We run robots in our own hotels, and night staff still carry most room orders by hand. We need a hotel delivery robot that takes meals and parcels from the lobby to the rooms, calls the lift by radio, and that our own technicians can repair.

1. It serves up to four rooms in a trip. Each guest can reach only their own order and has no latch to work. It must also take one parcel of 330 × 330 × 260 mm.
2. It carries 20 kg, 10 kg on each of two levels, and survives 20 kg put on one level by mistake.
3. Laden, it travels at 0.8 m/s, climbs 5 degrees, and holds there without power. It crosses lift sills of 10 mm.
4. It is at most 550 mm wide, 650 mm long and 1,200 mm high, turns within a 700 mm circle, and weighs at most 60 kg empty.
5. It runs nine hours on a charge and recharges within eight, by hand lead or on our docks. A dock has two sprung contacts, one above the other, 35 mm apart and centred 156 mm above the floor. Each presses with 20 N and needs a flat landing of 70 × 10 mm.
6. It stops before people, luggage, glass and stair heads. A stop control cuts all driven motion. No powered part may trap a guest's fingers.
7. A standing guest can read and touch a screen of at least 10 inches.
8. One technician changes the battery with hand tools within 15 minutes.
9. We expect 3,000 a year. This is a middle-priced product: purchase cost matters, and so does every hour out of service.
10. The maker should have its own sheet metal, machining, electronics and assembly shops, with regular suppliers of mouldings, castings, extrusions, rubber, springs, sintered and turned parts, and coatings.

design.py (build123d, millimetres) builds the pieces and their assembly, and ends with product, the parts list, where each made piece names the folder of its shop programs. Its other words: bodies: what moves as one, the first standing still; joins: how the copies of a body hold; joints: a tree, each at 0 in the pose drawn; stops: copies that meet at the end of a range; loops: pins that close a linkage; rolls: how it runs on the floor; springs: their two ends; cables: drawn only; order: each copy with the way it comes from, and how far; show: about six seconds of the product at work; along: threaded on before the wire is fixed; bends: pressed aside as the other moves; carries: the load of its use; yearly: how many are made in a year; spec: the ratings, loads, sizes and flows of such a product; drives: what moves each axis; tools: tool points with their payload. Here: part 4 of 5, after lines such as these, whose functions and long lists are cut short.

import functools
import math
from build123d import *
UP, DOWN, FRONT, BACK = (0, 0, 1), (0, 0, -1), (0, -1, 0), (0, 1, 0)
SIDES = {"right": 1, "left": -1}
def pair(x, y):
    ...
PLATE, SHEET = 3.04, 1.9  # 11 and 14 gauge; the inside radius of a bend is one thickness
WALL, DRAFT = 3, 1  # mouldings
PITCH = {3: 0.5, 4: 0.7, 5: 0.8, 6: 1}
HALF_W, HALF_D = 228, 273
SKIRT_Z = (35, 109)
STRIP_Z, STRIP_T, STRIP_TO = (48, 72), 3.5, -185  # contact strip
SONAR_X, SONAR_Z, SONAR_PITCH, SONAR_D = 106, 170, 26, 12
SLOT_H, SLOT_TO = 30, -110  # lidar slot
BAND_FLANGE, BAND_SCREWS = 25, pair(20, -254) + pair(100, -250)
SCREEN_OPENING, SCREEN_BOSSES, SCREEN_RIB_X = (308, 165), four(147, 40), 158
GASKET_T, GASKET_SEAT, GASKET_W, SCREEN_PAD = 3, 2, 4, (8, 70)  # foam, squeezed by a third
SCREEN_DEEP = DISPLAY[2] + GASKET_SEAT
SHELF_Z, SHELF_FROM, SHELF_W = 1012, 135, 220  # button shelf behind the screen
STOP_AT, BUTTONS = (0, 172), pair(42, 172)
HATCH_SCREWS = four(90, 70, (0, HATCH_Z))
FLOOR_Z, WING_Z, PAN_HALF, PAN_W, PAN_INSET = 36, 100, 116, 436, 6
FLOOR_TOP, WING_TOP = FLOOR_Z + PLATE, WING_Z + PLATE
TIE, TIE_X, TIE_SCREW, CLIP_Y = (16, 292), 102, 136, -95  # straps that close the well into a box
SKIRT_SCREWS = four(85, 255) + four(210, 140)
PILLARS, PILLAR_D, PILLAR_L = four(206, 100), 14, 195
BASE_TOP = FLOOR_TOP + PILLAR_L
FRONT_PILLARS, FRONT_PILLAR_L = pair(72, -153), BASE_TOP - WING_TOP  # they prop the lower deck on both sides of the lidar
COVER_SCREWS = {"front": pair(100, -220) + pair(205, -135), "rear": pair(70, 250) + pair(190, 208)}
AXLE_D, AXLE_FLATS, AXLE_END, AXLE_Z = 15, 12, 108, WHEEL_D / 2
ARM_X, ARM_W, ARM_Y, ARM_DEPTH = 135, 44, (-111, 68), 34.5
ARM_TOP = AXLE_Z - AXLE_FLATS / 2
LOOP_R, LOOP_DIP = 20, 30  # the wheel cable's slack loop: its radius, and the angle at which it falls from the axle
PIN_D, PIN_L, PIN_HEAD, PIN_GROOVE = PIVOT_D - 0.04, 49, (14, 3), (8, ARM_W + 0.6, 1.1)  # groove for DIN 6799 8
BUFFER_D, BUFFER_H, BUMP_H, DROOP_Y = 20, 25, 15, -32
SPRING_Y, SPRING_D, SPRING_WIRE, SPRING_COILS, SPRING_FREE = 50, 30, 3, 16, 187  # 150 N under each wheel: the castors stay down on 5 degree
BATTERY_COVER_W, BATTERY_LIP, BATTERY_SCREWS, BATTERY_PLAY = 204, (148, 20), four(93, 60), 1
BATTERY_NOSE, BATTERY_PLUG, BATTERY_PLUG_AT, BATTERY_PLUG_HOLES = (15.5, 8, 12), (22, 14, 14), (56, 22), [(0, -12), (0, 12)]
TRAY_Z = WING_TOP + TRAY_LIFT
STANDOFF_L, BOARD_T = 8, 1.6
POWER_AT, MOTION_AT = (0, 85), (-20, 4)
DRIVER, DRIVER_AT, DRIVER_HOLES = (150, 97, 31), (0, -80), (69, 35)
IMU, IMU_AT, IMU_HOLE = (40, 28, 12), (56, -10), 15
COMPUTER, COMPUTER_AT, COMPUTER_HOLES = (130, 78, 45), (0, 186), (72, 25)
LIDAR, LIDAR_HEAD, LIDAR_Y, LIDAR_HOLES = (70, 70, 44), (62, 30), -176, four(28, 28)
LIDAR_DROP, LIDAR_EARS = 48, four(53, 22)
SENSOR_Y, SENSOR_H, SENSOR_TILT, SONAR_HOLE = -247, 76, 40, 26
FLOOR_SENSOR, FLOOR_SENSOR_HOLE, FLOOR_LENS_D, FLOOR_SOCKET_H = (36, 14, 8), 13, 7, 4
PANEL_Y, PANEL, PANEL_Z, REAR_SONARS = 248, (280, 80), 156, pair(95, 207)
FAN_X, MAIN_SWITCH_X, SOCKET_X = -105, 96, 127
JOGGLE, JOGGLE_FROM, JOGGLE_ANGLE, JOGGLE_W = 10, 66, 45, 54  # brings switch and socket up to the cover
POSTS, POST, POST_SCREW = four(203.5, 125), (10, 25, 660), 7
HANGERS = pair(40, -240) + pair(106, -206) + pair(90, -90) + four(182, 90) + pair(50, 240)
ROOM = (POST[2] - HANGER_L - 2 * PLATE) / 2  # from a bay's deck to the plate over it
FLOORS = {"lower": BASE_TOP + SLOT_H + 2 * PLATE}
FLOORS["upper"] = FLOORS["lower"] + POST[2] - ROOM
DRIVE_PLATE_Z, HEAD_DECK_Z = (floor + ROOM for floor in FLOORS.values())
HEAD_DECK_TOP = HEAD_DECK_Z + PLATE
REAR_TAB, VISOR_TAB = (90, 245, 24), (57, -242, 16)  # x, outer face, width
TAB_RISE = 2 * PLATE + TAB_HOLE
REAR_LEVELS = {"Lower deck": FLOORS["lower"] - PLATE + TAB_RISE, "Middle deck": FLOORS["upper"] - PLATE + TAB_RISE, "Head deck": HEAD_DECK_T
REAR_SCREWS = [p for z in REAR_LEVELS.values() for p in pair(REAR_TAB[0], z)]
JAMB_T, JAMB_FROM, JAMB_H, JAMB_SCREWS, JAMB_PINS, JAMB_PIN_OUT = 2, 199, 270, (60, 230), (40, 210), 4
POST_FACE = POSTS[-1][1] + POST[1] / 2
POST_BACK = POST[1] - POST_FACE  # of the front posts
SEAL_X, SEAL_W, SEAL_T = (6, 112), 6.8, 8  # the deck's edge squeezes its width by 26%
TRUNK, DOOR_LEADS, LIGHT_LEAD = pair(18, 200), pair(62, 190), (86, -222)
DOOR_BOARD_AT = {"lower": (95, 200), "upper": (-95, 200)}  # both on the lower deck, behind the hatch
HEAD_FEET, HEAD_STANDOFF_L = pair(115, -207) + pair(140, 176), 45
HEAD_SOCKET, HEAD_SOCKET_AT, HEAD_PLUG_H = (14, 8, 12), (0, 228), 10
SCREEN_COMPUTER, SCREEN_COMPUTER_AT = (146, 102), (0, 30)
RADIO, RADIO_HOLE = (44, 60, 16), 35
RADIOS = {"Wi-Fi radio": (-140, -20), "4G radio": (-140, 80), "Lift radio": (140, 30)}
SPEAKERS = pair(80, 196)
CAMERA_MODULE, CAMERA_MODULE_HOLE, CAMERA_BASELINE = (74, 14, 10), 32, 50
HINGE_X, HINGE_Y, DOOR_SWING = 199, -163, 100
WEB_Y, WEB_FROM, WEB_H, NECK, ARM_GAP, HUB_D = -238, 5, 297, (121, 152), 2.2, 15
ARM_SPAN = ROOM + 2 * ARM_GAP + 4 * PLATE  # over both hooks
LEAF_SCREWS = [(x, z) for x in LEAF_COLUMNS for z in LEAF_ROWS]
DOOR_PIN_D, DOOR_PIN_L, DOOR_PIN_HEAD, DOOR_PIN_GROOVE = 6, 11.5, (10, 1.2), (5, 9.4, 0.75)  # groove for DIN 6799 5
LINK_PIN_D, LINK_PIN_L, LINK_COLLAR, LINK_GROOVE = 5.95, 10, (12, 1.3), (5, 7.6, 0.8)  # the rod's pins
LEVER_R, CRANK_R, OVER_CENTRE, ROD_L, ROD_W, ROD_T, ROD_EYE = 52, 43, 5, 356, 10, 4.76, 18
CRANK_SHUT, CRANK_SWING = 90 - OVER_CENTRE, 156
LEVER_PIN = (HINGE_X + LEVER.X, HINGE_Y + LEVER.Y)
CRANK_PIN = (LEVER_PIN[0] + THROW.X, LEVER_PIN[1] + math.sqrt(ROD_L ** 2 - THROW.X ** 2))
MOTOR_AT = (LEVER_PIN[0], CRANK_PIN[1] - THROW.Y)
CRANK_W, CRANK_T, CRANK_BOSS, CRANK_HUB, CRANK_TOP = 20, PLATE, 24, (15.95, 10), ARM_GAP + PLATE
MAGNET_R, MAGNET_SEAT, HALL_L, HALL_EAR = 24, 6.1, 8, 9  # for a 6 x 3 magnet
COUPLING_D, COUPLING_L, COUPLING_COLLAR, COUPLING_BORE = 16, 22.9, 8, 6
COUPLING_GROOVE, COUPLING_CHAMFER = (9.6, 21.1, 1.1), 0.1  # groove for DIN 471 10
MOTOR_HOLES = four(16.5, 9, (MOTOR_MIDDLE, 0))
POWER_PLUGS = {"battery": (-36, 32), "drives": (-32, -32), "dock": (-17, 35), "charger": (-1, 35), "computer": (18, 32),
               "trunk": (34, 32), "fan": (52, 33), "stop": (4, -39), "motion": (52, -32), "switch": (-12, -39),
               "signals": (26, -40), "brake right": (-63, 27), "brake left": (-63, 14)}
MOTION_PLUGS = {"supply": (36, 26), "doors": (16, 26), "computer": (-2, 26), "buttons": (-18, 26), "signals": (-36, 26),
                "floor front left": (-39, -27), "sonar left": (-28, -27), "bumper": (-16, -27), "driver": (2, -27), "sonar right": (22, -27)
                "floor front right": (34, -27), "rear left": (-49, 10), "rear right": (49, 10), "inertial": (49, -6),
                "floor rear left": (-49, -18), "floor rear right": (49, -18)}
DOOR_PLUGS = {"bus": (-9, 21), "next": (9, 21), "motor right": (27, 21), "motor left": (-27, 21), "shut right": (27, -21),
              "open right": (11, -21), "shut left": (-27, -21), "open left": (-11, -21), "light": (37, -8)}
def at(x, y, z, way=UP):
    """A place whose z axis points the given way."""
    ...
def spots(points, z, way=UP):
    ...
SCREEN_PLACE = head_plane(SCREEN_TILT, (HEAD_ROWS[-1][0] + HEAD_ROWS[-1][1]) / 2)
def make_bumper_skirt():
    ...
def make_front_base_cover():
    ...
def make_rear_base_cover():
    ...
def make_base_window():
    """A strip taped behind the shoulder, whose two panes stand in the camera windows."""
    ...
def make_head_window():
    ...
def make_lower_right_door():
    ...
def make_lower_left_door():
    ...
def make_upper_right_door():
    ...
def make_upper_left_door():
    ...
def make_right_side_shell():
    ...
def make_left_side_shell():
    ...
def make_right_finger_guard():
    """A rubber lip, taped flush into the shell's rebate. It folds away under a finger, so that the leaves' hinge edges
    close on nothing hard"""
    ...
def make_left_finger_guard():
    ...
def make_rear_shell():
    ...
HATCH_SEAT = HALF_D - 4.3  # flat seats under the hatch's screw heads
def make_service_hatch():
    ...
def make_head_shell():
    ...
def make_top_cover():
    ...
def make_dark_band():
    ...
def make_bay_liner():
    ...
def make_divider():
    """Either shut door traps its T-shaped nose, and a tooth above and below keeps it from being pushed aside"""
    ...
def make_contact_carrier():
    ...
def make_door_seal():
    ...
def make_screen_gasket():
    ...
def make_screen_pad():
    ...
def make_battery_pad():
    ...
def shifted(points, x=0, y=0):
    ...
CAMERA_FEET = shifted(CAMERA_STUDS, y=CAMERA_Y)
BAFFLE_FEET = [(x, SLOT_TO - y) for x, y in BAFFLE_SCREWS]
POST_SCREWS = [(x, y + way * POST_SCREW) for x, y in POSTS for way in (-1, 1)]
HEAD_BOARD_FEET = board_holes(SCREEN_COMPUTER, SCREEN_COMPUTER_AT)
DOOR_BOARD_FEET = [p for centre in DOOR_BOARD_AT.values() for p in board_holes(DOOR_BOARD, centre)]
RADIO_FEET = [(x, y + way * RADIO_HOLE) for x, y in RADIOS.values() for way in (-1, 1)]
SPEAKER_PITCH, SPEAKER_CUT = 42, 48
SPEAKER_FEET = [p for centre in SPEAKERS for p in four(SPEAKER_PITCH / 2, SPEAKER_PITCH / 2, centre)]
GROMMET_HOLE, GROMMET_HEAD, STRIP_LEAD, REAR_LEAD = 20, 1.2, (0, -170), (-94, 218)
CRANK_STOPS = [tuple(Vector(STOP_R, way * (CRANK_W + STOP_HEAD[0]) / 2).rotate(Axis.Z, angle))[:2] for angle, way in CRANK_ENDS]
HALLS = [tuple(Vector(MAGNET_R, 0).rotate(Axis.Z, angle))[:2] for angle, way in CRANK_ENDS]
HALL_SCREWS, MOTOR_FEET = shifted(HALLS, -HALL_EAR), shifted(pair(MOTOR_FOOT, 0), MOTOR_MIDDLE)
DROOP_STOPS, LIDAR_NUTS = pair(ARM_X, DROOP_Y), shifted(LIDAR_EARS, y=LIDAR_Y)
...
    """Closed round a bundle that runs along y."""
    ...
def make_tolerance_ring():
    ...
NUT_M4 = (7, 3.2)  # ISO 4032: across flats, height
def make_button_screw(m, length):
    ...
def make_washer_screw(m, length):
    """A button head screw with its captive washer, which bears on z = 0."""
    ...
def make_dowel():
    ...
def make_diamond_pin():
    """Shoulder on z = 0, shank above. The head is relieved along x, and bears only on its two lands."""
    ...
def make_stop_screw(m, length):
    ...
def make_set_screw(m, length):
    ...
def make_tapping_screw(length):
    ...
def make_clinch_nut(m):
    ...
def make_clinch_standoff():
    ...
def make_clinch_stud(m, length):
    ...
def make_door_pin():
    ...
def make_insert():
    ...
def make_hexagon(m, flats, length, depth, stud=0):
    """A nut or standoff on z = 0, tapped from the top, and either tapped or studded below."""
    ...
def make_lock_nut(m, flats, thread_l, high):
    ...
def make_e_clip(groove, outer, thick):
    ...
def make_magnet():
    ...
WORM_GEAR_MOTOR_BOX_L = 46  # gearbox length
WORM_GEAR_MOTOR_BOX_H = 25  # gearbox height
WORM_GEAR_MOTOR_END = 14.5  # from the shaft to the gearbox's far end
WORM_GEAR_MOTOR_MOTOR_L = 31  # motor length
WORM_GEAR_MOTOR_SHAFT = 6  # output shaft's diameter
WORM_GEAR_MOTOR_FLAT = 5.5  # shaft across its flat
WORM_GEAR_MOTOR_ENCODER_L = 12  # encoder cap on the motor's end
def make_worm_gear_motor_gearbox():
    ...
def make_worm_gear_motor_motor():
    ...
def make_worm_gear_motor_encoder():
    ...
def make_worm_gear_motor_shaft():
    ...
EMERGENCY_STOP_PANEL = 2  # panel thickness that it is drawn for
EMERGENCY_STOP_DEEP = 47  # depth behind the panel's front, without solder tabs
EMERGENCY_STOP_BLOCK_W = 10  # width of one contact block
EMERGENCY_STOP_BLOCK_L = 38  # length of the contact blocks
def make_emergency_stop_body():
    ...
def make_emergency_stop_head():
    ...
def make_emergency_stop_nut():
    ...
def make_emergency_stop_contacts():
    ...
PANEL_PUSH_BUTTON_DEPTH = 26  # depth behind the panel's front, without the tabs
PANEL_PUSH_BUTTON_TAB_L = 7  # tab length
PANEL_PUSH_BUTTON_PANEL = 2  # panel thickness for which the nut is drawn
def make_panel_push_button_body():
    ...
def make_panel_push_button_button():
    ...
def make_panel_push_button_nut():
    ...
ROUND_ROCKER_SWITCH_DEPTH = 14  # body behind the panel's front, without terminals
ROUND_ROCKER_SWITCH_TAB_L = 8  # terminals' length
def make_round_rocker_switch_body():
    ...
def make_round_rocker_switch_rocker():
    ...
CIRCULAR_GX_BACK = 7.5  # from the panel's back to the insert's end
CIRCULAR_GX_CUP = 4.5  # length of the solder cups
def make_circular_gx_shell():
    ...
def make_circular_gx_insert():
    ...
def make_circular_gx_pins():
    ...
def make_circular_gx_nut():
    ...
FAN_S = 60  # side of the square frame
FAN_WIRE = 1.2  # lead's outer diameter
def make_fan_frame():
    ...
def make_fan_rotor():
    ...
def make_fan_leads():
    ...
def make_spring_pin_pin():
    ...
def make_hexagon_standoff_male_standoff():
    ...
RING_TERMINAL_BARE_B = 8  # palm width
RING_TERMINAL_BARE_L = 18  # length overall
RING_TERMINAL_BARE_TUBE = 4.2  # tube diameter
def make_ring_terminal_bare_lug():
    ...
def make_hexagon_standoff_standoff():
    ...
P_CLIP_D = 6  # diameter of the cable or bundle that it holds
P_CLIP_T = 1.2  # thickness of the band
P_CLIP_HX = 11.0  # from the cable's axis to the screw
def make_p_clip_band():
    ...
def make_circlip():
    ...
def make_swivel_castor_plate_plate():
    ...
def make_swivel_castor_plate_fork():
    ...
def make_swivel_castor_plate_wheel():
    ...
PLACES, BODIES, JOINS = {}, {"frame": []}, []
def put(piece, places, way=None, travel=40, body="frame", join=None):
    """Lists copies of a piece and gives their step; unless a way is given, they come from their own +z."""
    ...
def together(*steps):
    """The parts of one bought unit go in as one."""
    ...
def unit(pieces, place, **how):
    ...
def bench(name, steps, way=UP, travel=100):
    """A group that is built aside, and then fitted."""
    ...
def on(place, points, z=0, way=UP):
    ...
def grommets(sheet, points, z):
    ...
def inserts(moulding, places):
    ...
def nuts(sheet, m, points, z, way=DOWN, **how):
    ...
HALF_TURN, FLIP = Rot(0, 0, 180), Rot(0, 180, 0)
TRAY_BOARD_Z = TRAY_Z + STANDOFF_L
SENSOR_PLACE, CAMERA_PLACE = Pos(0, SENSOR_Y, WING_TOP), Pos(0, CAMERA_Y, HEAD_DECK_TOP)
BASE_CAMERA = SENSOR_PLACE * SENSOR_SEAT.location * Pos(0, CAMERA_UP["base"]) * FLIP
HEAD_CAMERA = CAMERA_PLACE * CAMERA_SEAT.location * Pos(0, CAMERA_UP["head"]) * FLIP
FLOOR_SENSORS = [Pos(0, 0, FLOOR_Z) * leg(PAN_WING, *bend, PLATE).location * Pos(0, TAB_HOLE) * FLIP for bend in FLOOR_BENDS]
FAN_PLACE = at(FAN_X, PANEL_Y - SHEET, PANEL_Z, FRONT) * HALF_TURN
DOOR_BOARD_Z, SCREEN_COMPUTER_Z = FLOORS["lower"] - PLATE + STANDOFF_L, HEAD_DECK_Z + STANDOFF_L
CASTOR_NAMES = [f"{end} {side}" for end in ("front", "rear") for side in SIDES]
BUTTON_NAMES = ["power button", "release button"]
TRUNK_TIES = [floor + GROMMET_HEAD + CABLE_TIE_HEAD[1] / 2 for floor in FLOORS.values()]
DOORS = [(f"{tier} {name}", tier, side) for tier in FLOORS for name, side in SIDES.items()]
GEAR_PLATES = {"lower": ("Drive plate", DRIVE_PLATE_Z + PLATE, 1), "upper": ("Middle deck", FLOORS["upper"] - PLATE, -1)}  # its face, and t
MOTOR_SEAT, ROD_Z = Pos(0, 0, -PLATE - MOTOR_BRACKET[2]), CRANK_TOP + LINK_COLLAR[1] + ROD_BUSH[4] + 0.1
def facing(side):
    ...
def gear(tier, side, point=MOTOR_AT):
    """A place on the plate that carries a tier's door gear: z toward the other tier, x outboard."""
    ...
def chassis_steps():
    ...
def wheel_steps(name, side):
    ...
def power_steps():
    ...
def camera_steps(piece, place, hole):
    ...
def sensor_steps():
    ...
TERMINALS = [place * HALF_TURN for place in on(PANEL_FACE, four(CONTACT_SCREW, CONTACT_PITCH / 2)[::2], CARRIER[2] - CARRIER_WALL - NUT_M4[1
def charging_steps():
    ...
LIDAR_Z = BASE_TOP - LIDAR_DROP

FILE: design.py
def base_steps():
    hanger, top = Pos(0, LIDAR_Y, LIDAR_Z), BASE_TOP + PLATE
    deck = [put("Base deck", Pos(0, 0, BASE_TOP)), grommets("Base deck", TRUNK, top),
            nuts("Base deck", 4, BAFFLE_FEET, BASE_TOP), nuts("Base deck", 4, LIDAR_NUTS, top, UP),
            put("Spring guide", spots(pair(ARM_X, SPRING_Y), BASE_TOP), DOWN),
            put("Screw M6x16", spots(pair(ARM_X, SPRING_Y), top)),
            put("Slot baffle", Pos(0, SLOT_TO, top) * HALF_TURN),
            put("Screw M4x8", spots(BAFFLE_FEET, top + SHEET)),
            *bench("lidar", [put("Lidar bracket", hanger), put("Lidar", hanger * Pos(0, 0, SHEET), travel=60),
                             put("Screw M3x6", on(hanger, LIDAR_HOLES, 0, DOWN))], DOWN, 50),
            put("Screw M4x8", on(hanger, LIDAR_EARS, LIDAR_DROP - SHEET, DOWN))]
    front, rear = ([put(f"{end.capitalize()} base cover", Location()), inserts(f"{end.capitalize()} base cover", spots(points, BASE_TOP))]
                   for end, points in COVER_SCREWS.items())
    front.append(put("Base window", Location(), BACK, 20, join=("Front base cover", "glue")))
    return [put("Bumper skirt", Location(), FRONT, 300),
            put("Contact strip", Location(), FRONT, 100, join=("Bumper skirt", "glue")),
            put("Bumper skirt", HALF_TURN, BACK, 300),
            put("Screw M4x12", spots(SKIRT_SCREWS, SKIRT_Z[1]), travel=13),
            *sensor_steps(), *charging_steps(),
            put("Pillar", spots(PILLARS, FLOOR_TOP), travel=140),
            put("Front pillar", spots(FRONT_PILLARS, WING_TOP), travel=100),
            put("Screw M6x16", spots(PILLARS, FLOOR_Z, DOWN) + spots(FRONT_PILLARS, WING_Z, DOWN)),
            put("Suspension spring", spots(pair(ARM_X, SPRING_Y), ARM_TOP), travel=100),
            *bench("base deck", deck, UP, 140),
            put("Gap spacer", spots(PILLARS + FRONT_PILLARS, top)),  # lidar and trunk are plugged in now, through the open sides
            *bench("front cover", front, FRONT, 300),
            *bench("rear cover", rear, BACK, 300),
            put("Screw M4x10", spots(COVER_SCREWS["front"] + COVER_SCREWS["rear"], top))]  # a hex key reaches these in the lidar slot


def deck_steps(piece, top):
    """A deck with the nuts of its rear tabs and its grommets."""
    seats = [at(x, REAR_TAB[1] - PLATE, z, FRONT) for x, z in pair(REAR_TAB[0], REAR_LEVELS[piece])]
    return [put(piece, Pos(0, 0, top - PLATE)), put("Clinch nut M4", seats, join=(piece, "press")), grommets(piece, TRUNK, top)]


def hinge_bushes(piece, z, way):
    return put("Hinge bush", spots(HINGES, z, way), join=(piece, "press"))


def ceiling_steps(piece, under):
    return [hinge_bushes(piece, under + PLATE, UP), grommets(piece, [LIGHT_LEAD], under + PLATE),
            put("Bay light", Pos(0, LIGHT_Y, under), DOWN, join=(piece, "glue"))]


def frame_steps():
    floor = FLOORS["lower"]
    frame = [*deck_steps("Lower deck", floor), hinge_bushes("Lower deck", floor - PLATE, DOWN),
             put("Clinch standoff", spots(DOOR_BOARD_FEET, floor - PLATE), DOWN, join=("Lower deck", "press")),
             put("Door board", spots(DOOR_BOARD_AT.values(), DOOR_BOARD_Z)), put("Screw M3x6", spots(DOOR_BOARD_FEET, DOOR_BOARD_Z + BOARD_T))]
    for x, y in POSTS:
        frame.append(put("Post", Pos(x, y, floor) * facing(-y)))
        if y < 0:
            frame.append(put("Spring pin", [at(x, POST_BACK + JAMB_PIN_OUT, floor + z, BACK) for z in POST_PINS], join=("Post", "press")))
    frame.append(put("Screw M5x16", spots(POST_SCREWS, floor - PLATE, DOWN)))
    return [*bench("frame", frame), put("Screw M6x12", spots(PILLARS, floor))]


def liner_steps(tier):
    floor = FLOORS[tier]
    screws = [at(x, -POST_FACE - WALL, z, FRONT) for level in JAMB_SCREWS for x, z in pair(POSTS[0][0], floor + level)]
    return [put("Bay liner", Pos(0, 0, floor), travel=HEAD_DECK_TOP - floor), put("Screw M4x12", screws)]


def door_drive_steps(name, tier, side):
    """Bush, stops, Hall switches, motor and crank of one leaf."""
    (plate, _, way), axis, body = GEAR_PLATES[tier], gear(tier, side), f"{name} crank"
    shut, motor = axis * Rot(0, 0, side * way * CRANK_SHUT), axis * MOTOR_SEAT
    crank, toward, away = shut * Pos(0, 0, CRANK_TOP - CRANK_T), (0, 0, way), (0, 0, -way)
    coupling = crank * Pos(0, 0, -CRANK_HUB[1] - COUPLING_COLLAR)
    stops, halls, hall_screws = ([(u, side * way * v) for u, v in points] for points in (CRANK_STOPS, HALLS, HALL_SCREWS))
    drive = [put("Motor bracket", motor),
             put("Clinch nut M3", on(axis, MOTOR_FEET, -PLATE - SHEET, DOWN), join=("Motor bracket", "press")),
             together(unit(["Door gearbox", "Door motor", "Door encoder"], motor, way=away), put("Door motor shaft", shut * MOTOR_SEAT, body=body)),
             put("Screw M3x6", on(motor, MOTOR_HOLES, SHEET)),
             put("Door coupling", coupling, body=body),
             put("Set screw M4x5", coupling * at(WORM_GEAR_MOTOR_FLAT - WORM_GEAR_MOTOR_SHAFT / 2 + 5, 0, COUPLING_COLLAR / 2, (1, 0, 0)), body=body),
             put("Tolerance ring", coupling * Pos(0, 0, COUPLING_COLLAR), body=body, join=("Door coupling", "press"))]
    arm = [put("Door crank", crank, body=body, join=("Tolerance ring", "press")),
           put("Link pin", crank * Pos(CRANK_R, 0, CRANK_T), body=body, join=("Door crank", "stake")),
           put("Magnet", crank * Pos(MAGNET_R, 0), body=body, join=("Door crank", "glue"))]
    return [put("Crank bush", axis, join=(plate, "press")),
            put("Clinch nut M5", on(axis, stops, -PLATE, DOWN), join=(plate, "press")),
            put("Stop screw", on(axis, stops)),
            put("Hall switch", [place * HALF_TURN for place in on(axis, halls, -PLATE)], away),
            put("Screw M3x6", on(axis, hall_screws, -PLATE - HALL_T, DOWN)),
            *bench(f"{name} motor", drive, away, 40), put("Screw M3x8", on(axis, MOTOR_FEET)), *bench(body, arm, toward, 40),
            put("Crank circlip", coupling * Pos(0, 0, COUPLING_GROOVE[1] + 0.05), travel=15, body=body)]


def middle_steps():
    """Drive plate and middle deck take the four door drives on the bench, and go between the posts as one."""
    floor, cross = FLOORS["upper"], FLOORS["lower"] + POST_CROSS
    beside = lambda side, off, way: [at(x + side * off, y, cross, (way, 0, 0)) for x, y in POSTS if x * side > 0]
    drives = lambda of: [step for name, tier, side in DOORS if tier == of for step in door_drive_steps(name, tier, side)]
    plate = [put("Drive plate", Pos(0, 0, DRIVE_PLATE_Z)), *ceiling_steps("Drive plate", DRIVE_PLATE_Z), *drives("lower")]
    deck = [*deck_steps("Middle deck", floor), hinge_bushes("Middle deck", floor - PLATE, DOWN), grommets("Middle deck", DOOR_LEADS, floor),
            *[put("Clinch nut M5", beside(side, -POST[0] / 2 - PLATE, -side), join=("Middle deck", "press")) for side in (1, -1)],
            put("Clinch stud", spots(HANGERS, floor, DOWN), UP, join=("Middle deck", "press")), *drives("upper"),
            put("Hanger standoff", spots(HANGERS, DRIVE_PLATE_Z + PLATE), DOWN),
            *bench("drive plate", plate, DOWN), put("Screw M4x8", spots(HANGERS, DRIVE_PLATE_Z, DOWN))]
    return [*bench("middle deck", deck, UP, 420), *[put("Screw M5x16", beside(side, POST[0] / 2, side)) for side in (1, -1)]]


def head_deck_steps():
    top = HEAD_DECK_TOP
    deck = [*deck_steps("Head deck", top), put("Clinch standoff", spots(HEAD_BOARD_FEET, HEAD_DECK_Z), DOWN, join=("Head deck", "press")),
            put("Clinch stud", spots(CAMERA_FEET, HEAD_DECK_Z), DOWN, join=("Head deck", "press")), *ceiling_steps("Head deck", HEAD_DECK_Z),
            put("Head socket", Pos(*HEAD_SOCKET_AT, top), join=("Head deck", "snap"))]
    camera = [put("Camera bracket", CAMERA_PLACE), *camera_steps("Head camera", HEAD_CAMERA, CAMERA_MODULE_HOLE)]
    return [*bench("head deck", deck), put("Screw M5x16", spots(POST_SCREWS, top)),
            *bench("head camera", camera), put("Lock nut M4", spots(CAMERA_FEET, top + SHEET)),
            put("Head window", Location(), FRONT),
            put("Tapping screw 3.5x13", [at(x, VISOR_TAB[1] + PLATE, z, BACK) for x, z in pair(VISOR_TAB[0], HEAD_DECK_Z + TAB_RISE)]),
            put("Screen computer", Pos(*SCREEN_COMPUTER_AT, SCREEN_COMPUTER_Z)),
            put("Screw M3x6", spots(HEAD_BOARD_FEET, SCREEN_COMPUTER_Z + BOARD_T)),
            *[put(name, Pos(*point, top)) for name, point in RADIOS.items()],
            put("Screw M3x6", spots(RADIO_FEET, top + FLANGE_T)),
            put("Speaker", spots(SPEAKERS, top)),
            put("Screw M3x6", spots(SPEAKER_FEET, top + SPEAKER_RIM))]


def head_steps():
    seats, stop = spots(HEAD_FEET, HEAD_DECK_TOP + HEAD_STANDOFF_L, DOWN), Pos(*STOP_AT, SHELF_Z)
    inward = tuple(-Plane(SCREEN_PLACE).z_dir)
    head = [put("Head shell", Location()),
            inserts("Head shell", seats),
            put("Top cover", SCREEN_PLACE),
            put("Screen gasket", SCREEN_PLACE * Pos(0, 0, -GASKET_T), inward, 130, join=("Top cover", "glue")),
            put("Touchscreen", SCREEN_PLACE * Pos(0, 0, -GASKET_SEAT), inward, 130),
            *bench("screen bracket", [put("Screen bracket", SCREEN_PLACE * Pos(0, 0, -SCREEN_DEEP - SHEET)),
                                      put("Screen pad", on(SCREEN_PLACE, pair(SCREEN_RIB_X, 0), -SCREEN_DEEP), join=("Screen bracket", "glue"))], inward, 130),
            put("Tapping screw 3.5x9.5", on(SCREEN_PLACE, SCREEN_BOSSES, -SCREEN_DEEP - SHEET, DOWN)),
            together(put("Stop button body", stop), put("Stop button head", stop, body="stop button")),
            put("Stop button nut", stop * Pos(0, 0, EMERGENCY_STOP_PANEL - WALL), DOWN, 60), put("Stop button contacts", stop, DOWN, 60),
            *[together(put("Push button body", place), put("Push button cap", place, body=name)) for name, place in zip(BUTTON_NAMES, spots(BUTTONS, SHELF_Z))],
            put("Push button nut", spots(BUTTONS, SHELF_Z + PANEL_PUSH_BUTTON_PANEL - WALL), DOWN, 60),
            put("Head standoff", seats)]
    front, rear = (put("Screw M4x8", spots(feet, HEAD_DECK_Z, DOWN), travel=25) for feet in (HEAD_FEET[:2], HEAD_FEET[2:]))
    return [put("Head plug", Pos(*HEAD_SOCKET_AT, HEAD_DECK_TOP)), *bench("head", head), {"put": front["put"], "path": [[0, 0, -70], [0, -120, 0]]}, rear]


def pin_clip(pin, groove, way, body):
    """The clip in a pin's groove, pushed on from the given way."""
    seat = Plane(pin * Pos(0, 0, groove[1] + 0.03))
    return put("Door clip", Location(Plane(seat.origin, x_dir=-Vector(way), z_dir=seat.z_dir)), way, 12, body)


def leaf_steps(name, tier, side):
    """Leaf and arm are screwed together on the bench, slid in from the front and pinned; the rod comes from behind."""
    floor, way, body, leaf = FLOORS[tier], GEAR_PLATES[tier][2], f"{name} door", f"{name} door".capitalize()
    middle = floor + ROOM / 2
    web, lever, crank = at(0, WEB_Y, middle, BACK) * facing(side), gear(tier, side, LEVER_PIN), gear(tier, side, CRANK_PIN)
    seal = Pos(0, 0, floor - PLATE) * (Location() if side > 0 else Pos(0, 0, SEAL_T) * FLIP)
    arm = [put("Door arm", web, body=body), put("Link pin", lever * Pos(0, 0, CRANK_TOP), body=body, join=("Door arm", "stake"))]
    parts = [put(leaf, Location(), body=body), put("Door seal", seal, BACK, body=body, join=(leaf, "glue")),
             *bench(f"{name} door arm", arm, BACK, 40), put("Tapping screw 3.5x13", on(web, LEAF_SCREWS, PLATE), body=body)]
    duck = [[0, 0, -3]] if tier == "lower" else []  # its link pin passes under the band
    steps = [{"group": body, "steps": parts}, {"put": [f"@{body}"], "path": [[0, -120, 0], *duck, [0, -60, 0]]}]
    for end in (1, -1):
        pin = at(side * HINGE_X, HINGE_Y, middle + end * ARM_SPAN / 2, (0, 0, -end))
        steps += [put("Door pin", pin, (0, 0, end), 13, body), pin_clip(pin, DOOR_PIN_GROOVE, (side, 0, 0), body)]
    rod = Location(Plane((lever.position + crank.position) / 2, x_dir=crank.position - lever.position, z_dir=(0, 0, way))) * Pos(0, 0, ROD_Z)
    eyes = [put("Door rod", rod, body=f"{name} rod"), put("Rod bush", on(rod, pair(ROD_L / 2, 0), 0, DOWN), body=f"{name} rod", join=("Door rod", "press"))]
    return steps + [{"group": f"{name} rod", "steps": eyes}, {"put": [f"@{name} rod"], "path": [[0, 0, 9 * way], [0, 420, 0]]},
                    pin_clip(lever * Pos(0, 0, CRANK_TOP), LINK_GROOVE, (0.6 * side, -0.8, 0), body),
                    pin_clip(crank * Pos(0, 0, CRANK_TOP), LINK_GROOVE, BACK, f"{name} crank")]


def door_steps():
    steps = []
    for k, floor in enumerate(FLOORS.values(), 1):
        steps.append(put("Divider", Plane.YZ.location * Pos(0, floor + WALL), FRONT, 450))
        JOINS.append([f"Divider-{k}", f"Bay liner-{k}", "rests"])
    lower, upper = ([step for name, tier, side in DOORS if tier == of for step in leaf_steps(name, tier, side)] for of in FLOORS)
    return [*steps, *upper, put("Dark band", Location(), FRONT, 80), put("Tapping screw 3.5x13", spots(BAND_SCREWS, DRIVE_PLATE_Z, DOWN)), *lower]


def closing_steps():
    steps = []
    for name, side in SIDES.items():
        shell, guard = f"{name.capitalize()} side shell", f"{name.capitalize()} finger guard"
        steps += [{"group": f"{name} side", "steps": [put(shell, Location()), put(guard, Location(), (side, 0, 0), join=(shell, "glue"))]},
                  {"put": [f"@{name} side"], "path": [[0, JAMB_PIN_OUT + 0.1, 0], [60 * side, 0, 0]]}]
    steps.append(put("Washer screw M4x12", [at(x, POST_FACE + JAMB_T, FLOORS["lower"] + z, BACK) for level in POST_TAPS for x, z in pair(POSTS[0][0], level)], travel=20))
    ties = put("Cable tie", [at(x, y, z, FRONT) for z in TRUNK_TIES for x, y in TRUNK])
    return steps + [{"put": ties["put"], "in_place": "tied"},  # the trunk hangs on the grommets by these
                    put("Rear shell", Location(), BACK, 80),
                    put("Screw M4x10", [at(x, REAR_TAB[1] + WALL, z, BACK) for x, z in REAR_SCREWS]),
                    put("Service hatch", Location(), BACK),
                    put("Tapping screw 3.5x13", [at(x, HATCH_SEAT, z, BACK) for x, z in HATCH_SCREWS]),
                    put("Battery", Pos(0, 0, FLOOR_Z), DOWN, 100),
                    put("Battery cover", Pos(0, 0, FLOOR_Z - PLATE), DOWN),
                    put("Screw M5x16", spots(BATTERY_SCREWS, FLOOR_Z - PLATE, DOWN))]


ORDER = [*chassis_steps(), *wheel_steps("right", 1), *wheel_steps("left", -1), *power_steps(), *base_steps(), *frame_steps(),
         *liner_steps("lower"), *middle_steps(), *liner_steps("upper"), *head_deck_steps(), *head_steps(), *door_steps(), *closing_steps()]


# ---------------------------------------------------------------- harness

def lead(d, *corners, finish="black rubber"):
    """A cable on the frame along straight runs, each corner bent at a little over three diameters."""
    points = [Vector(corner) for corner in corners]
    ways = [(b - a).normalized() for a, b in zip(points, points[1:])]
    through = [(points[0], ways[0])]
    for corner, before, after in zip(points[1:], ways, ways[1:]):
        back = 3.3 * d * math.tan(math.radians(before.get_angle(after)) / 2)
        through += [(corner - before * back, before), (corner + after * back, after)] if back else [(corner, after)]
    through.append((points[-1], ways[-1]))
    return {"d": d, "finish": finish, "through": [["frame", [round(v, 2) for v in p], [round(v, 3) for v in way]] for p, way in through]}


def plug(plugs, centre, z):
    return lambda name, aside=0: (centre[0] + plugs[name][0] + aside, centre[1] + plugs[name][1], z)


def over(point, level):
    return point[0], point[1], level


def down_to(point, level):
    return over(point, level), point


def jumper(d, start, end, level, **look):
    return lead(d, start, over(start, level), *down_to(end, level), **look)


power = plug(POWER_PLUGS, POWER_AT, TRAY_BOARD_Z + BOARD_T)
motion = plug(MOTION_PLUGS, MOTION_AT, TRAY_BOARD_Z + BOARD_T)
driver = plug(DRIVER_PLUGS, DRIVER_AT, TRAY_BOARD_Z + DRIVER[2])
computer = plug(COMPUTER_PLUGS, COMPUTER_AT, WING_TOP + COMPUTER[2])
screen_computer = plug(SCREEN_PLUGS, SCREEN_COMPUTER_AT, SCREEN_COMPUTER_Z + BOARD_T)
door_board = {tier: plug(DOOR_PLUGS, DOOR_BOARD_AT[tier], DOOR_BOARD_Z + BOARD_T) for tier in FLOORS}
RED, GREY, BLUE, YELLOW = ({"finish": f"{colour} plastic"} for colour in ("red", "grey", "blue", "yellow"))


def wheel_cable(name, side):
    """Phases, Hall sensors, encoder and brake: out of the axle, in a slack loop beside the arm, through a clip over its pivot, up to the driver."""
    lane, clip, level = side * (AXLE_END - LOOP_R), side * (TIE_X - P_CLIP_HX), WING_TOP + PLATE + P_CLIP_T + P_CLIP_D / 2
    cable = lead(P_CLIP_D, (clip, CLIP_Y + 8, level), (clip, CLIP_Y - 30, level), (clip, CLIP_Y - 30, 200), *down_to(driver(name), 200))
    fall = Vector(FRONT).rotate(Axis.X, LOOP_DIP)
    bend = Vector(lane, 0, AXLE_Z) + fall * LOOP_R
    lowest = bend + (Vector(UP).rotate(Axis.X, LOOP_DIP) + Vector(DOWN)) * LOOP_R
    loop = [((side * AXLE_END, 0, AXLE_Z), (-side, 0, 0)), (bend, fall), (lowest, FRONT)]
    cable["through"][:0] = [[f"{name} arm", [round(v, 2) for v in p], [round(v, 3) for v in way]] for p, way in loop]
    return cable


def floor_cable(name, place):
    """Along the pan's underside to a grommet, and up to the motion board."""
    start, turn = ((place * Pos(0, 0, FLOOR_SENSOR[2] + out)).position for out in (0, 14))
    side, level = math.copysign(1, start.X), 176
    if start.Y < 0:
        rise = (5 * side, STRIP_LEAD[1], WING_Z - 16)
        way = [rise, over(rise, 150), (36 * side, -140, level)]
    else:
        rise = (REAR_LEAD[0], REAR_LEAD[1] - 3 * side, WING_Z - 14)
        way = [(0, *rise[1:])] * (side > 0) + [rise, over(rise, level)]
    return lead(3, start, turn, *way, *down_to(motion(f"floor {name}"), level), **GREY)


def base_cables():
    cell = lambda aside: (BATTERY_PLUG_AT[0] + aside, BATTERY_PLUG_AT[1], TRAY_Z + SHEET + BATTERY_PLUG[2])
    tag = lambda up: (MAIN_SWITCH_X, PANEL_Y + JOGGLE - ROUND_ROCKER_SWITCH_DEPTH - ROUND_ROCKER_SWITCH_TAB_L, PANEL_Z + up)
    strip_y, strip_z, camera = STRIP_LEAD[1] - 7, sum(STRIP_Z) / 2, BASE_CAMERA.position
    cables = [wheel_cable(name, side) for name, side in SIDES.items()]
    cables += [lead(2, tag(up), (MAIN_SWITCH_X, 180, PANEL_Z + up), *down_to(power("switch", aside), PANEL_Z + up), **YELLOW)
               for up, aside in ((-3.5, 1.25), (3.5, -1.25))]
    cables += [jumper(3.5, cell(-3.6), power("battery", -3.6), 171, **RED),  # fixed at both ends, and clear of all metal
               jumper(3.5, cell(3.6), power("battery", 3.6), 171),
               jumper(6, power("drives"), driver("supply"), 192, **RED),
               lead(5, (SOCKET_X, PANEL_Y + JOGGLE - SHEET - CIRCULAR_GX_BACK - CIRCULAR_GX_CUP, PANEL_Z), (SOCKET_X, 190, PANEL_Z), (SOCKET_X, 135, 188), *down_to(power("charger"), 188)),
               lead(2.4, (FAN_PLACE * Pos(0, -FAN_S / 2 - 12, FAN_WIRE / 2)).position, (FAN_X, PANEL_Y - 12, 222), *down_to(power("fan"), 222)),
               jumper(4.5, power("computer"), computer("supply"), 178, **RED),
               jumper(4, power("motion"), motion("supply"), 156, **RED),
               jumper(4, power("signals"), motion("signals"), 166, **GREY),
               jumper(3.5, motion("computer"), computer("motion"), 200, **GREY),
               jumper(3.5, motion("driver"), driver("bus"), 182, **GREY),
               jumper(3, motion("inertial"), (*IMU_AT, TRAY_BOARD_Z + IMU[2]), 160, **GREY),
               lead(4, (0, LIDAR_Y + LIDAR[1] / 2, 212), (0, -110, 212), *down_to(computer("lidar"), 212), **BLUE),
               lead(4, camera, (BASE_CAMERA * Pos(0, 0, -7)).position, (0, -227, 172), (0, -150, 172), (-20, -110, 205), *down_to(computer("camera"), 205), **BLUE),
               lead(3, (0, -HALF_D - 0.9, strip_z), (0, strip_y, strip_z), (0, strip_y, 140), (-20, -150, 170), *down_to(motion("bumper"), 170), **GREY)]
    for place, aside, look in zip(TERMINALS, (-2, 2), (RED, {})):
        x, y, z = (place * Pos(RING_TERMINAL_BARE_L - RING_TERMINAL_BARE_B / 2, 0, RING_TERMINAL_BARE_TUBE / 2)).position
        lane, level = 4 + aside, PANEL_Z + (z - PANEL_Z) / 8 + 4
        cables.append(lead(2.5, (x, y, z), (lane, y, z), (lane, PANEL_Y - 4, level), (lane, 190, level), *down_to(power("dock", aside), level + 4), **look))
    for name, side in SIDES.items():
        cables.append(lead(3.5, (side * SONAR_X, SENSOR_Y, SONAR_Z), (side * SONAR_X, -25, SONAR_Z), *down_to(motion(f"sonar {name}"), SONAR_Z), **GREY))
        cables.append(jumper(2.5, driver(name, -3), power(f"brake {name}"), 208))  # leaves the wheel's cable at its plug
    cables += [floor_cable(name, place) for name, place in zip(CASTOR_NAMES, FLOOR_SENSORS)]
    for name, (u, z) in zip(SIDES, REAR_SONARS):
        cables.append(lead(3.5, (u, PANEL_Y, z), (u, 120, z), *down_to(motion(f"rear {name}"), z), **GREY))
    return cables


def riser(x, v, low, high):
    """A lead's place in a bundle of the trunk, from the bottom up."""
    return [(x, TRUNK[0][1] + v, z) for z in (low, *[tie for tie in TRUNK_TIES if low < tie < high], high)]


def trunk_cables():
    """From the base up behind the liners, with a plug at each end: supply, stop loop and door bus on the right, data on the left."""
    x, lower, upper = TRUNK[0][0], door_board["lower"], door_board["upper"]
    socket = lambda aside: (HEAD_SOCKET_AT[0] + aside, HEAD_SOCKET_AT[1], HEAD_DECK_TOP - HEAD_SOCKET[2])
    return [lead(5, *down_to(power("trunk"), 206)[::-1], *riser(x + 4, 0, 206, 960), *down_to(screen_computer("supply"), 960), **RED),
            lead(3.5, *down_to(power("stop"), 216)[::-1], *riser(x - 3, -3.5, 216, 850), *down_to(socket(3), 895), **YELLOW),
            lead(3.5, *down_to(motion("buttons"), 218)[::-1], *riser(3.5 - x, -3, 218, 850), *down_to(socket(-3), 895), **YELLOW),
            lead(4, *down_to(motion("doors"), 196)[::-1], *riser(x - 2, 4, 196, 305), *down_to(lower("bus"), 305), **GREY),
            jumper(4, lower("next"), upper("bus"), 316, **GREY),
            lead(4.5, computer("trunk"), over(computer("trunk"), 960), *down_to(screen_computer("trunk"), 960), **BLUE),
            lead(4, *down_to(computer("head camera"), 190)[::-1], *riser(2 - x, 4, 190, 945), (-26, 190, 970), (-26, -150, 970),
                 (HEAD_CAMERA * Pos(0, 0, -35)).position, HEAD_CAMERA.position, **BLUE)]


def door_cables(tier):
    """Motors, Hall switches and light of one tier: down behind the lower liner to the tier's board."""
    under, socket, (x, y) = FLOORS[tier] + ROOM, door_board[tier], DOOR_LEADS[0]
    lane, level = (x - 4, 345) if tier == "upper" else (x + 10, 330)
    encoder = WORM_GEAR_MOTOR_END - WORM_GEAR_MOTOR_BOX_L - WORM_GEAR_MOTOR_MOTOR_L - WORM_GEAR_MOTOR_ENCODER_L
    home = lambda u, v, z, end: [(u, v, z), (u, v, 440), *down_to(socket(end), level)]
    cables = []
    for name, side in SIDES.items():
        start = (gear(tier, side) * MOTOR_SEAT * Pos(encoder, 0, -WORM_GEAR_MOTOR_BOX_H / 2)).position
        cables.append(lead(3.5, start, *home(side * lane, start.Y, start.Z, f"motor {name}")))
        top, run = ((gear(tier, side) * Pos(0, 0, -PLATE - HALL_L - off)).position.Z for off in (0, 12))
        for state, (u, v), aside in zip(("shut", "open"), shifted(HALLS, *MOTOR_AT), (4.5, -4.5)):
            cables.append(lead(2.4, (side * u, v, top), (side * u, v, run), (side * 95, v, run), *home(side * lane, y + aside, run, f"{state} {name}"), **GREY))
    (u, v), run = LIGHT_LEAD, under + PLATE + 14
    back = [(lane, -150, run), *home(lane, y - 10, run, "light")] if tier == "lower" else [
        (u, 110, run), *riser(TRUNK[0][0] - 2, 4, 440, run)[::-1], *down_to(socket("light"), level)]
    return cables + [lead(2, (LIGHT[0] / 2 - 2, LIGHT_Y - LIGHT[1] / 2, under - 2), (u, v, under - 11), (u, v, run), *back)]


def head_cables():
    back = SCREEN_PLACE * Pos(0, 0, -SCREEN_DEEP)
    head_plug = lambda aside: (HEAD_SOCKET_AT[0] + aside, HEAD_SOCKET_AT[1], HEAD_DECK_TOP + HEAD_PLUG_H)
    terminals_z, tabs_z = SHELF_Z - EMERGENCY_STOP_DEEP + 8, SHELF_Z - PANEL_PUSH_BUTTON_DEPTH - PANEL_PUSH_BUTTON_TAB_L
    cables = [lead(5, back.position, (back * Pos(0, 0, -30)).position, *down_to(screen_computer("display"), 985), **GREY)]
    cables += [jumper(3.5, (x + 10, y, HEAD_DECK_TOP + RADIO[2]), screen_computer(name), 968) for name, (x, y) in RADIOS.items()]
    cables += [jumper(2.5, (x, y - SPEAKER_CUT / 2, HEAD_DECK_TOP + SPEAKER_RIM), screen_computer(f"speaker {name}"), 958) for name, (x, y) in zip(SIDES, SPEAKERS)]
    for side, button in zip(SIDES.values(), BUTTONS):  # the head's own loom, wired on the bench
        terminal = (side * EMERGENCY_STOP_BLOCK_W / 2, STOP_AT[1] + EMERGENCY_STOP_BLOCK_L / 2 - 4, terminals_z)
        cables += [lead(2.5, head_plug(1.5 * side), over(head_plug(1.5 * side), terminals_z), terminal, **YELLOW),
                   jumper(2.5, head_plug(4.5 * side), (*button, tabs_z), 966, **YELLOW)]
    return cables


def copies(piece, part):
    return [place * part for place in PLACES[piece]]


def made(folder, material, finish, **more):
    return {"folder": folder, "material": material, "finish": finish, **more}


def bought(name, material, finish, grams, *threads, **more):
    return {"bought": name, "material": material, "finish": finish, "grams": grams, **({"threads": list(threads)} if threads else {}), **more}


def thread(m, start, end, male=False, pitch=None, point=(0, 0)):
    return {"male": male, "d": m, "pitch": pitch or PITCH[m], "from": [*point, start], "to": [*point, end]}


def unit_threads(points):
    return [thread(3, 0, UNIT_THREAD, point=p) for p in points]


def gear_axis(tier, side, point, z=0):
    return {"at": list((gear(tier, side, point) * Pos(0, 0, z)).position), "axis": [0, 0, side]}


def standoff(m, length, stud, flats, material, finish, grams):
    return bought(f"male-female hexagon standoff M{m} x {length} + {stud}, {flats} across flats, {material}", material, finish, grams,
                  thread(m, 0, -stud, True), thread(m, length, length - 2 * m))


LIT_GLASS = "#3434d6 paint"  # glass, lit from behind
WHITE, BLACK, DARK_PC = "#f1eee8 plastic", "#121214 plastic", "#16161c plastic"
SHEET_ALLOY, BAR_ALLOY, TURNING_STEEL = "aluminium 5052-H32", "aluminium 6061-T6", "free-cutting steel 11SMnPb30"
HUB_MOTOR = "brushless hub servo motor 6.5 inch, 48 V 250 W, 6.5 N m, Hall sensors, 1024-line encoder and spring-applied brake of 4 N m"
CASTOR = "swivel castor, top plate 77 x 67, 75 x 25 polyurethane, trail 24, 75 kg"
DOOR_MOTOR = "worm gear motor 12 V 10 rpm, 1 N m, 46 x 32, shaft 6 mm, with Hall encoder"
STOP_BUTTON = "emergency stop button 22 mm, 30 mm head, twist release, 2 NC"
PUSH_BUTTON = "panel push button 16 mm, momentary, flush, 3 A"
MAIN_SWITCH = "round rocker switch, hole 20, on-off, 6 A 250 V"
SOCKET = "GX aviation connector, 16 mm panel socket, 3 pins, 125 V, 7 A"
FAN = "axial fan 60 x 60 x 15, 12 V, 28 m3/h"

DROOP_STOP, BUMP_STOP = (f"rubber bump stop {BUFFER_D} x {high}, stud M6 x 8" for high in (BUFFER_H, BUMP_H))
HEAD_CONNECTOR = "keyed and latching panel connector, 8 ways, 3 mm pitch, 5 A"

if __name__ == "__main__":
    assembly = Compound(children=[
        *copies("Front base cover", make_front_base_cover()),  # Front base cover
        *copies("Rear base cover", make_rear_base_cover()),  # Rear base cover
        *copies("Right side shell", make_right_side_shell()),  # Right side shell
        *copies("Left side shell", make_left_side_shell()),  # Left side shell
        *copies("Right finger guard", make_right_finger_guard()),  # Right finger guard
        *copies("Left finger guard", make_left_finger_guard()),  # Left finger guard
        *copies("Rear shell", make_rear_shell()),  # Rear shell
        *copies("Service hatch", make_service_hatch()),  # Service hatch
        *copies("Lower right door", make_lower_right_door()),  # Lower right door
        *copies("Lower left door", make_lower_left_door()),  # Lower left door
        *copies("Upper right door", make_upper_right_door()),  # Upper right door
        *copies("Upper left door", make_upper_left_door()),  # Upper left door
        *copies("Head shell", make_head_shell()),  # Head shell
        *copies("Top cover", make_top_cover()),  # Top cover
        *copies("Bumper skirt", make_bumper_skirt()),  # Bumper skirt
        *copies("Dark band", make_dark_band()),  # Dark band
        *copies("Head window", make_head_window()),  # Head window
        *copies("Base window", make_base_window()),  # Base window
        *copies("Bay liner", make_bay_liner()),  # Bay liner
        *copies("Divider", make_divider()),  # Divider
        *copies("Door arm", make_door_arm()),  # Door arm
        *copies("Contact carrier", make_contact_carrier()),  # Contact carrier
        *copies("Door seal", make_door_seal()),  # Door seal
        *copies("Battery pad", make_battery_pad()),  # Battery pad
        *copies("Screen gasket", make_screen_gasket()),  # Screen gasket
        *copies("Screen pad", make_screen_pad()),  # Screen pad
        *copies("Chassis pan", make_chassis_pan()),  # Chassis pan
        *copies("Pan tie", make_pan_tie()),  # Pan tie
        *copies("Suspension arm", make_suspension_arm()),  # Suspension arm
        *copies("Base deck", make_base_deck()),  # Base deck
        *copies("Lower deck", make_lower_deck()),  # Lower deck
        *copies("Slot baffle", make_slot_baffle()),  # Slot baffle
        *copies("Middle deck", make_middle_deck()),  # Middle deck
        *copies("Head deck", make_head_deck()),  # Head deck
        *copies("Drive plate", make_drive_plate()),  # Drive plate
        *copies("Battery tray", make_battery_tray()),  # Battery tray
        *copies("Sensor bracket", make_sensor_bracket()),  # Sensor bracket
        *copies("Camera bracket", make_camera_bracket()),  # Camera bracket
        *copies("Rear panel", make_rear_panel()),  # Rear panel
        *copies("Lidar bracket", make_lidar_bracket()),  # Lidar bracket
        *copies("Screen bracket", make_screen_bracket()),  # Screen bracket
        *copies("Battery cover", make_battery_cover()),  # Battery cover
        *copies("Motor bracket", make_motor_bracket()),  # Motor bracket
        *copies("Door rod", make_door_rod()),  # Door rod
        *copies("Charging strip", make_charging_strip()),  # Charging strip
        *copies("Post", make_post()),  # Post
        *copies("Pivot block", make_pivot_block()),  # Pivot block
        *copies("Axle clamp", make_axle_clamp()),  # Axle clamp
        *copies("Pillar", make_pillar()),  # Pillar
        *copies("Front pillar", make_front_pillar()),  # Front pillar
        *copies("Pivot pin", make_pivot_pin()),  # Pivot pin
        *copies("Door crank", make_door_crank()),  # Door crank
        *copies("Link pin", make_link_pin()),  # Link pin
        *copies("Door coupling", make_door_coupling()),  # Door coupling
        *copies("Spring guide", make_spring_guide()),  # Spring guide
        *copies("Suspension spring", make_suspension_spring()),  # Suspension spring
        *copies("Power board", make_power_board()),  # Power board
        *copies("Motion board", make_motion_board()),  # Motion board
        *copies("Door board", make_door_board()),  # Door board
        *copies("Hub motor stator", make_hub_motor_stator()),  # Hub motor stator
        *copies("Hub motor rotor", make_hub_motor_rotor()),  # Hub motor rotor
        *copies("Hub motor tyre", make_hub_motor_tyre()),  # Hub motor tyre
        *copies("Hub motor bearing", make_hub_motor_bearing()),  # Hub motor bearing
        *copies("Hub motor brake", make_hub_motor_brake()),  # Hub motor brake
        *copies("Hub motor brake disc", make_hub_motor_brake_disc()),  # Hub motor brake disc
        *copies("Castor plate", make_swivel_castor_plate_plate()),  # Castor plate
        *copies("Castor fork", make_swivel_castor_plate_fork()),  # Castor fork
        *copies("Castor wheel", make_swivel_castor_plate_wheel()),  # Castor wheel
        *copies("Buffer stud", make_buffer_stud()),  # Buffer stud
        *copies("Buffer rubber", make_buffer_rubber(BUFFER_H)),  # Buffer rubber
        *copies("Bump stud", make_buffer_stud()),  # Bump stud
        *copies("Bump rubber", make_buffer_rubber(BUMP_H)),  # Bump rubber
        *copies("Door gearbox", make_worm_gear_motor_gearbox()),  # Door gearbox
        *copies("Door motor", make_worm_gear_motor_motor()),  # Door motor
        *copies("Door encoder", make_worm_gear_motor_encoder()),  # Door encoder
        *copies("Door motor shaft", make_worm_gear_motor_shaft()),  # Door motor shaft
        *copies("Hall switch", make_hall_switch()),  # Hall switch
        *copies("Battery", make_battery()),  # Battery
        *copies("Battery plug", make_battery_plug()),  # Battery plug
        *copies("Servo driver", make_servo_driver()),  # Servo driver
        *copies("Navigation computer", make_navigation_computer()),  # Navigation computer
        *copies("Inertial unit", make_inertial_unit()),  # Inertial unit
        *copies("Lidar", make_lidar()),  # Lidar
        *copies("Base camera", make_base_camera()),  # Base camera
        *copies("Head camera", make_head_camera()),  # Head camera
        *copies("Sonar", make_sonar()),  # Sonar
        *copies("Floor sensor", make_floor_sensor()),  # Floor sensor
        *copies("Contact strip", make_contact_strip()),  # Contact strip
        *copies("Touchscreen", make_touchscreen()),  # Touchscreen
        *copies("Screen computer", make_screen_computer()),  # Screen computer
        *copies("Wi-Fi radio", make_radio()),  # Wi-Fi radio
        *copies("4G radio", make_radio()),  # 4G radio
        *copies("Lift radio", make_radio()),  # Lift radio
        *copies("Speaker", make_speaker()),  # Speaker
        *copies("Bay light", make_bay_light()),  # Bay light
        *copies("Head socket", make_head_socket()),  # Head socket
        *copies("Head plug", make_head_plug()),  # Head plug
        *copies("Stop button body", make_emergency_stop_body()),  # Stop button body
        *copies("Stop button head", make_emergency_stop_head()),  # Stop button head
        *copies("Stop button nut", make_emergency_stop_nut()),  # Stop button nut
        *copies("Stop button contacts", make_emergency_stop_contacts()),  # Stop button contacts
        *copies("Push button body", make_panel_push_button_body()),  # Push button body
        *copies("Push button cap", make_panel_push_button_button()),  # Push button cap
        *copies("Push button nut", make_panel_push_button_nut()),  # Push button nut
        *copies("Main switch body", make_round_rocker_switch_body()),  # Main switch body
        *copies("Main switch rocker", make_round_rocker_switch_rocker()),  # Main switch rocker
        *copies("Charging socket shell", make_circular_gx_shell()),  # Charging socket shell
        *copies("Charging socket insert", make_circular_gx_insert()),  # Charging socket insert
        *copies("Charging socket pins", make_circular_gx_pins()),  # Charging socket pins
        *copies("Charging socket nut", make_circular_gx_nut()),  # Charging socket nut
        *copies("Fan frame", make_fan_frame()),  # Fan frame
        *copies("Fan rotor", make_fan_rotor()),  # Fan rotor
        *copies("Fan leads", make_fan_leads()),  # Fan leads
        *copies("Pivot bush", make_bush(*PIVOT_BUSH)),  # Pivot bush
        *copies("Hinge bush", make_bush(*HINGE_BUSH)),  # Hinge bush
        *copies("Rod bush", make_bush(*ROD_BUSH)),  # Rod bush
        *copies("Crank bush", make_bush(*CRANK_BUSH)),  # Crank bush
        *copies("Tolerance ring", make_tolerance_ring()),  # Tolerance ring
        *copies("Crank circlip", make_circlip()),  # Crank circlip
        *copies("Door pin", make_door_pin()),  # Door pin
        *copies("Grommet", make_grommet()),  # Grommet
        *copies("Ring terminal", make_ring_terminal_bare_lug()),  # Ring terminal
        *copies("Spring pin", make_spring_pin_pin()),  # Spring pin
        *copies("Dowel", make_dowel()),  # Dowel
        *copies("Diamond pin", make_diamond_pin()),  # Diamond pin
        *copies("Gap spacer", make_hexagon(6, 13, SLOT_H, 12, 14)),  # Gap spacer
        *copies("Tray standoff", make_hexagon_standoff_male_standoff()),  # Tray standoff
        *copies("Head standoff", make_hexagon(4, 7, HEAD_STANDOFF_L, 8, 6)),  # Head standoff
        *copies("Hanger standoff", make_hexagon_standoff_standoff()),  # Hanger standoff
        *copies("Screw M3x6", make_button_screw(3, 6)),  # Screw M3x6
        *copies("Screw M3x8", make_button_screw(3, 8)),  # Screw M3x8
        *copies("Screw M3x20", make_button_screw(3, 20)),  # Screw M3x20
        *copies("Screw M4x8", make_button_screw(4, 8)),  # Screw M4x8
        *copies("Screw M4x10", make_button_screw(4, 10)),  # Screw M4x10
        *copies("Screw M4x12", make_button_screw(4, 12)),  # Screw M4x12
        *copies("Screw M4x16", make_button_screw(4, 16)),  # Screw M4x16
        *copies("Screw M5x16", make_button_screw(5, 16)),  # Screw M5x16
        *copies("Screw M6x12", make_button_screw(6, 12)),  # Screw M6x12
        *copies("Screw M6x16", make_button_screw(6, 16)),  # Screw M6x16
        *copies("Screw M8x16", make_button_screw(8, 16)),  # Screw M8x16
        *copies("Washer screw M4x12", make_washer_screw(4, 12)),  # Washer screw M4x12
        *copies("Stop screw", make_stop_screw(5, 8)),  # Stop screw
        *copies("Set screw M4x5", make_set_screw(4, 5)),  # Set screw M4x5
        *copies("Tapping screw 3.5x9.5", make_tapping_screw(9.5)),  # Tapping screw 3.5x9.5
        *copies("Tapping screw 3.5x13", make_tapping_screw(13)),  # Tapping screw 3.5x13
        *copies("Clinch nut M3", make_clinch_nut(3)),  # Clinch nut M3
        *copies("Clinch nut M4", make_clinch_nut(4)),  # Clinch nut M4
        *copies("Clinch nut M5", make_clinch_nut(5)),  # Clinch nut M5
        *copies("Clinch nut M6", make_clinch_nut(6)),  # Clinch nut M6
        *copies("Clinch standoff", make_clinch_standoff()),  # Clinch standoff
        *copies("Clinch stud", make_clinch_stud(4, 12)),  # Clinch stud
        *copies("Insert M4", make_insert()),  # Insert M4
        *copies("Nut M4", make_hexagon(4, *NUT_M4, NUT_M4[1])),  # Nut M4
        *copies("Lock nut M4", make_lock_nut(4, *NUT_M4, 5)),  # Lock nut M4
        *copies("Lock nut M8", make_lock_nut(8, 13, 6.8, 9.2)),  # Lock nut M8
        *copies("Cable clip", make_p_clip_band()),  # Cable clip
        *copies("Cable tie", make_cable_tie()),  # Cable tie
        *copies("E-clip", make_e_clip(PIN_GROOVE[0], 16, 1)),  # E-clip
        *copies("Door clip", make_e_clip(DOOR_PIN_GROOVE[0], 11, 0.7)),  # Door clip
        *copies("Magnet", make_magnet()),  # Magnet
    ])

product = {
    "name": "Hotel delivery robot",
    "yearly": 3000,
    "pieces": {
        "Front base cover": made("front_base_cover", "ABS", WHITE),
        "Rear base cover": made("rear_base_cover", "ABS", WHITE),
        "Right side shell": made("right_side_shell", "ABS", WHITE),
        "Left side shell": made("left_side_shell", "ABS", WHITE),
        "Right finger guard": made("right_finger_guard", "rubber EPDM", WHITE),
        "Left finger guard": made("left_finger_guard", "rubber EPDM", WHITE),
        "Rear shell": made("rear_shell", "ABS", WHITE),
        "Service hatch": made("service_hatch", "ABS", WHITE),
        "Lower right door": made("lower_right_door", "ABS", WHITE),
        "Lower left door": made("lower_left_door", "ABS", WHITE),
        "Upper right door": made("upper_right_door", "ABS", WHITE),
        "Upper left door": made("upper_left_door", "ABS", WHITE),
        "Head shell": made("head_shell", "ABS", WHITE),
        "Top cover": made("top_cover", "PC-ABS", BLACK),
        "Bumper skirt": made("bumper_skirt", "ABS", BLACK),
        "Dark band": made("dark_band", "ABS", BLACK),
        "Head window": made("head_window", "PC", DARK_PC),
        "Base window": made("base_window", "PC", DARK_PC),
        "Bay liner": made("bay_liner", "ABS", "#55585c plastic"),
        "Divider": made("divider", "ABS", "#55585c plastic"),
        "Door arm": made("door_arm", SHEET_ALLOY, "aluminium"),
        "Contact carrier": made("contact_carrier", "PA6-GF30 V0", BLACK),
        "Door seal": made("door_seal", "foam", "black foam"),
        "Battery pad": made("battery_pad", "foam", "black foam"),
        "Screen gasket": made("screen_gasket", "foam", "black foam"),
        "Screen pad": made("screen_pad", "foam", "black foam"),
        "Chassis pan": made("chassis_pan", "mild steel S235", "dark grey paint"),
        "Pan tie": made("pan_tie", "mild steel S235", "dark grey paint"),
        "Suspension arm": made("suspension_arm", "mild steel S235", "dark grey paint"),
        "Base deck": made("base_deck", SHEET_ALLOY, "black paint"),
        "Lower deck": made("lower_deck", SHEET_ALLOY, "black paint"),
        "Slot baffle": made("slot_baffle", SHEET_ALLOY, "black paint"),
        "Middle deck": made("middle_deck", SHEET_ALLOY, "aluminium"),
        "Head deck": made("head_deck", SHEET_ALLOY, "aluminium"),
        "Drive plate": made("drive_plate", SHEET_ALLOY, "aluminium"),
        "Battery tray": made("battery_tray", SHEET_ALLOY, "aluminium"),
        "Sensor bracket": made("sensor_bracket", SHEET_ALLOY, "aluminium"),
        "Camera bracket": made("camera_bracket", SHEET_ALLOY, "aluminium"),
        "Rear panel": made("rear_panel", SHEET_ALLOY, "aluminium"),
        "Lidar bracket": made("lidar_bracket", SHEET_ALLOY, "aluminium"),
        "Screen bracket": made("screen_bracket", SHEET_ALLOY, "aluminium"),
        "Battery cover": made("battery_cover", SHEET_ALLOY, "aluminium"),
        "Motor bracket": made("motor_bracket", SHEET_ALLOY, "aluminium"),
        "Door rod": made("door_rod", "mild steel S235", "zinc steel"),
        "Charging strip": made("charging_strip", "brass C260", "nickel"),
        "Post": made("post", BAR_ALLOY, "aluminium"),
        "Pivot block": made("pivot_block", BAR_ALLOY, "aluminium"),
        "Axle clamp": made("axle_clamp", BAR_ALLOY, "aluminium"),
        "Pillar": made("pillar", TURNING_STEEL, "zinc steel"),
        "Front pillar": made("front_pillar", TURNING_STEEL, "zinc steel"),
        "Pivot pin": made("pivot_pin", TURNING_STEEL, "zinc steel"),
        "Door crank": made("door_crank", "sintered steel", "steel"),
        "Link pin": made("link_pin", "cold-heading steel C10C", "zinc steel", set=True),
        "Door coupling": made("door_coupling", TURNING_STEEL, "zinc steel"),
        "Spring guide": made("spring_guide", "acetal (POM)", "white plastic"),
        "Suspension spring": made("suspension_spring", "spring steel", "blackened steel"),
        "Power board": made("power_board", "FR4", "green plastic"),
        "Motion board": made("motion_board", "FR4", "green plastic"),
        "Door board": made("door_board", "FR4", "green plastic"),
        "Hub motor stator": bought(HUB_MOTOR, "steel", "steel", 1350),
        "Hub motor rotor": bought(HUB_MOTOR, "aluminium", "aluminium", 1150),
        "Hub motor tyre": bought(HUB_MOTOR, "rubber", "black rubber", 440),
        "Hub motor bearing": bought(HUB_MOTOR, "bearing steel", "steel", 30),
        "Hub motor brake": bought(HUB_MOTOR, "steel", "steel", 310),
        "Hub motor brake disc": bought(HUB_MOTOR, "steel", "steel", 30),
        "Castor plate": bought(CASTOR, "zinc steel", "zinc steel", 153),
        "Castor fork": bought(CASTOR, "zinc steel", "zinc steel", 194),
        "Castor wheel": bought(CASTOR, "rubber", "dark grey rubber", 87),
        "Buffer stud": bought(DROOP_STOP, "zinc steel", "zinc steel", 7, thread(6, 0, -BUFFER_STUD, True)),
        "Buffer rubber": bought(DROOP_STOP, "rubber", "black rubber", 8),
        "Bump stud": bought(BUMP_STOP, "zinc steel", "zinc steel", 7, thread(6, 0, -BUFFER_STUD, True)),
        "Bump rubber": bought(BUMP_STOP, "rubber", "black rubber", 4.5),
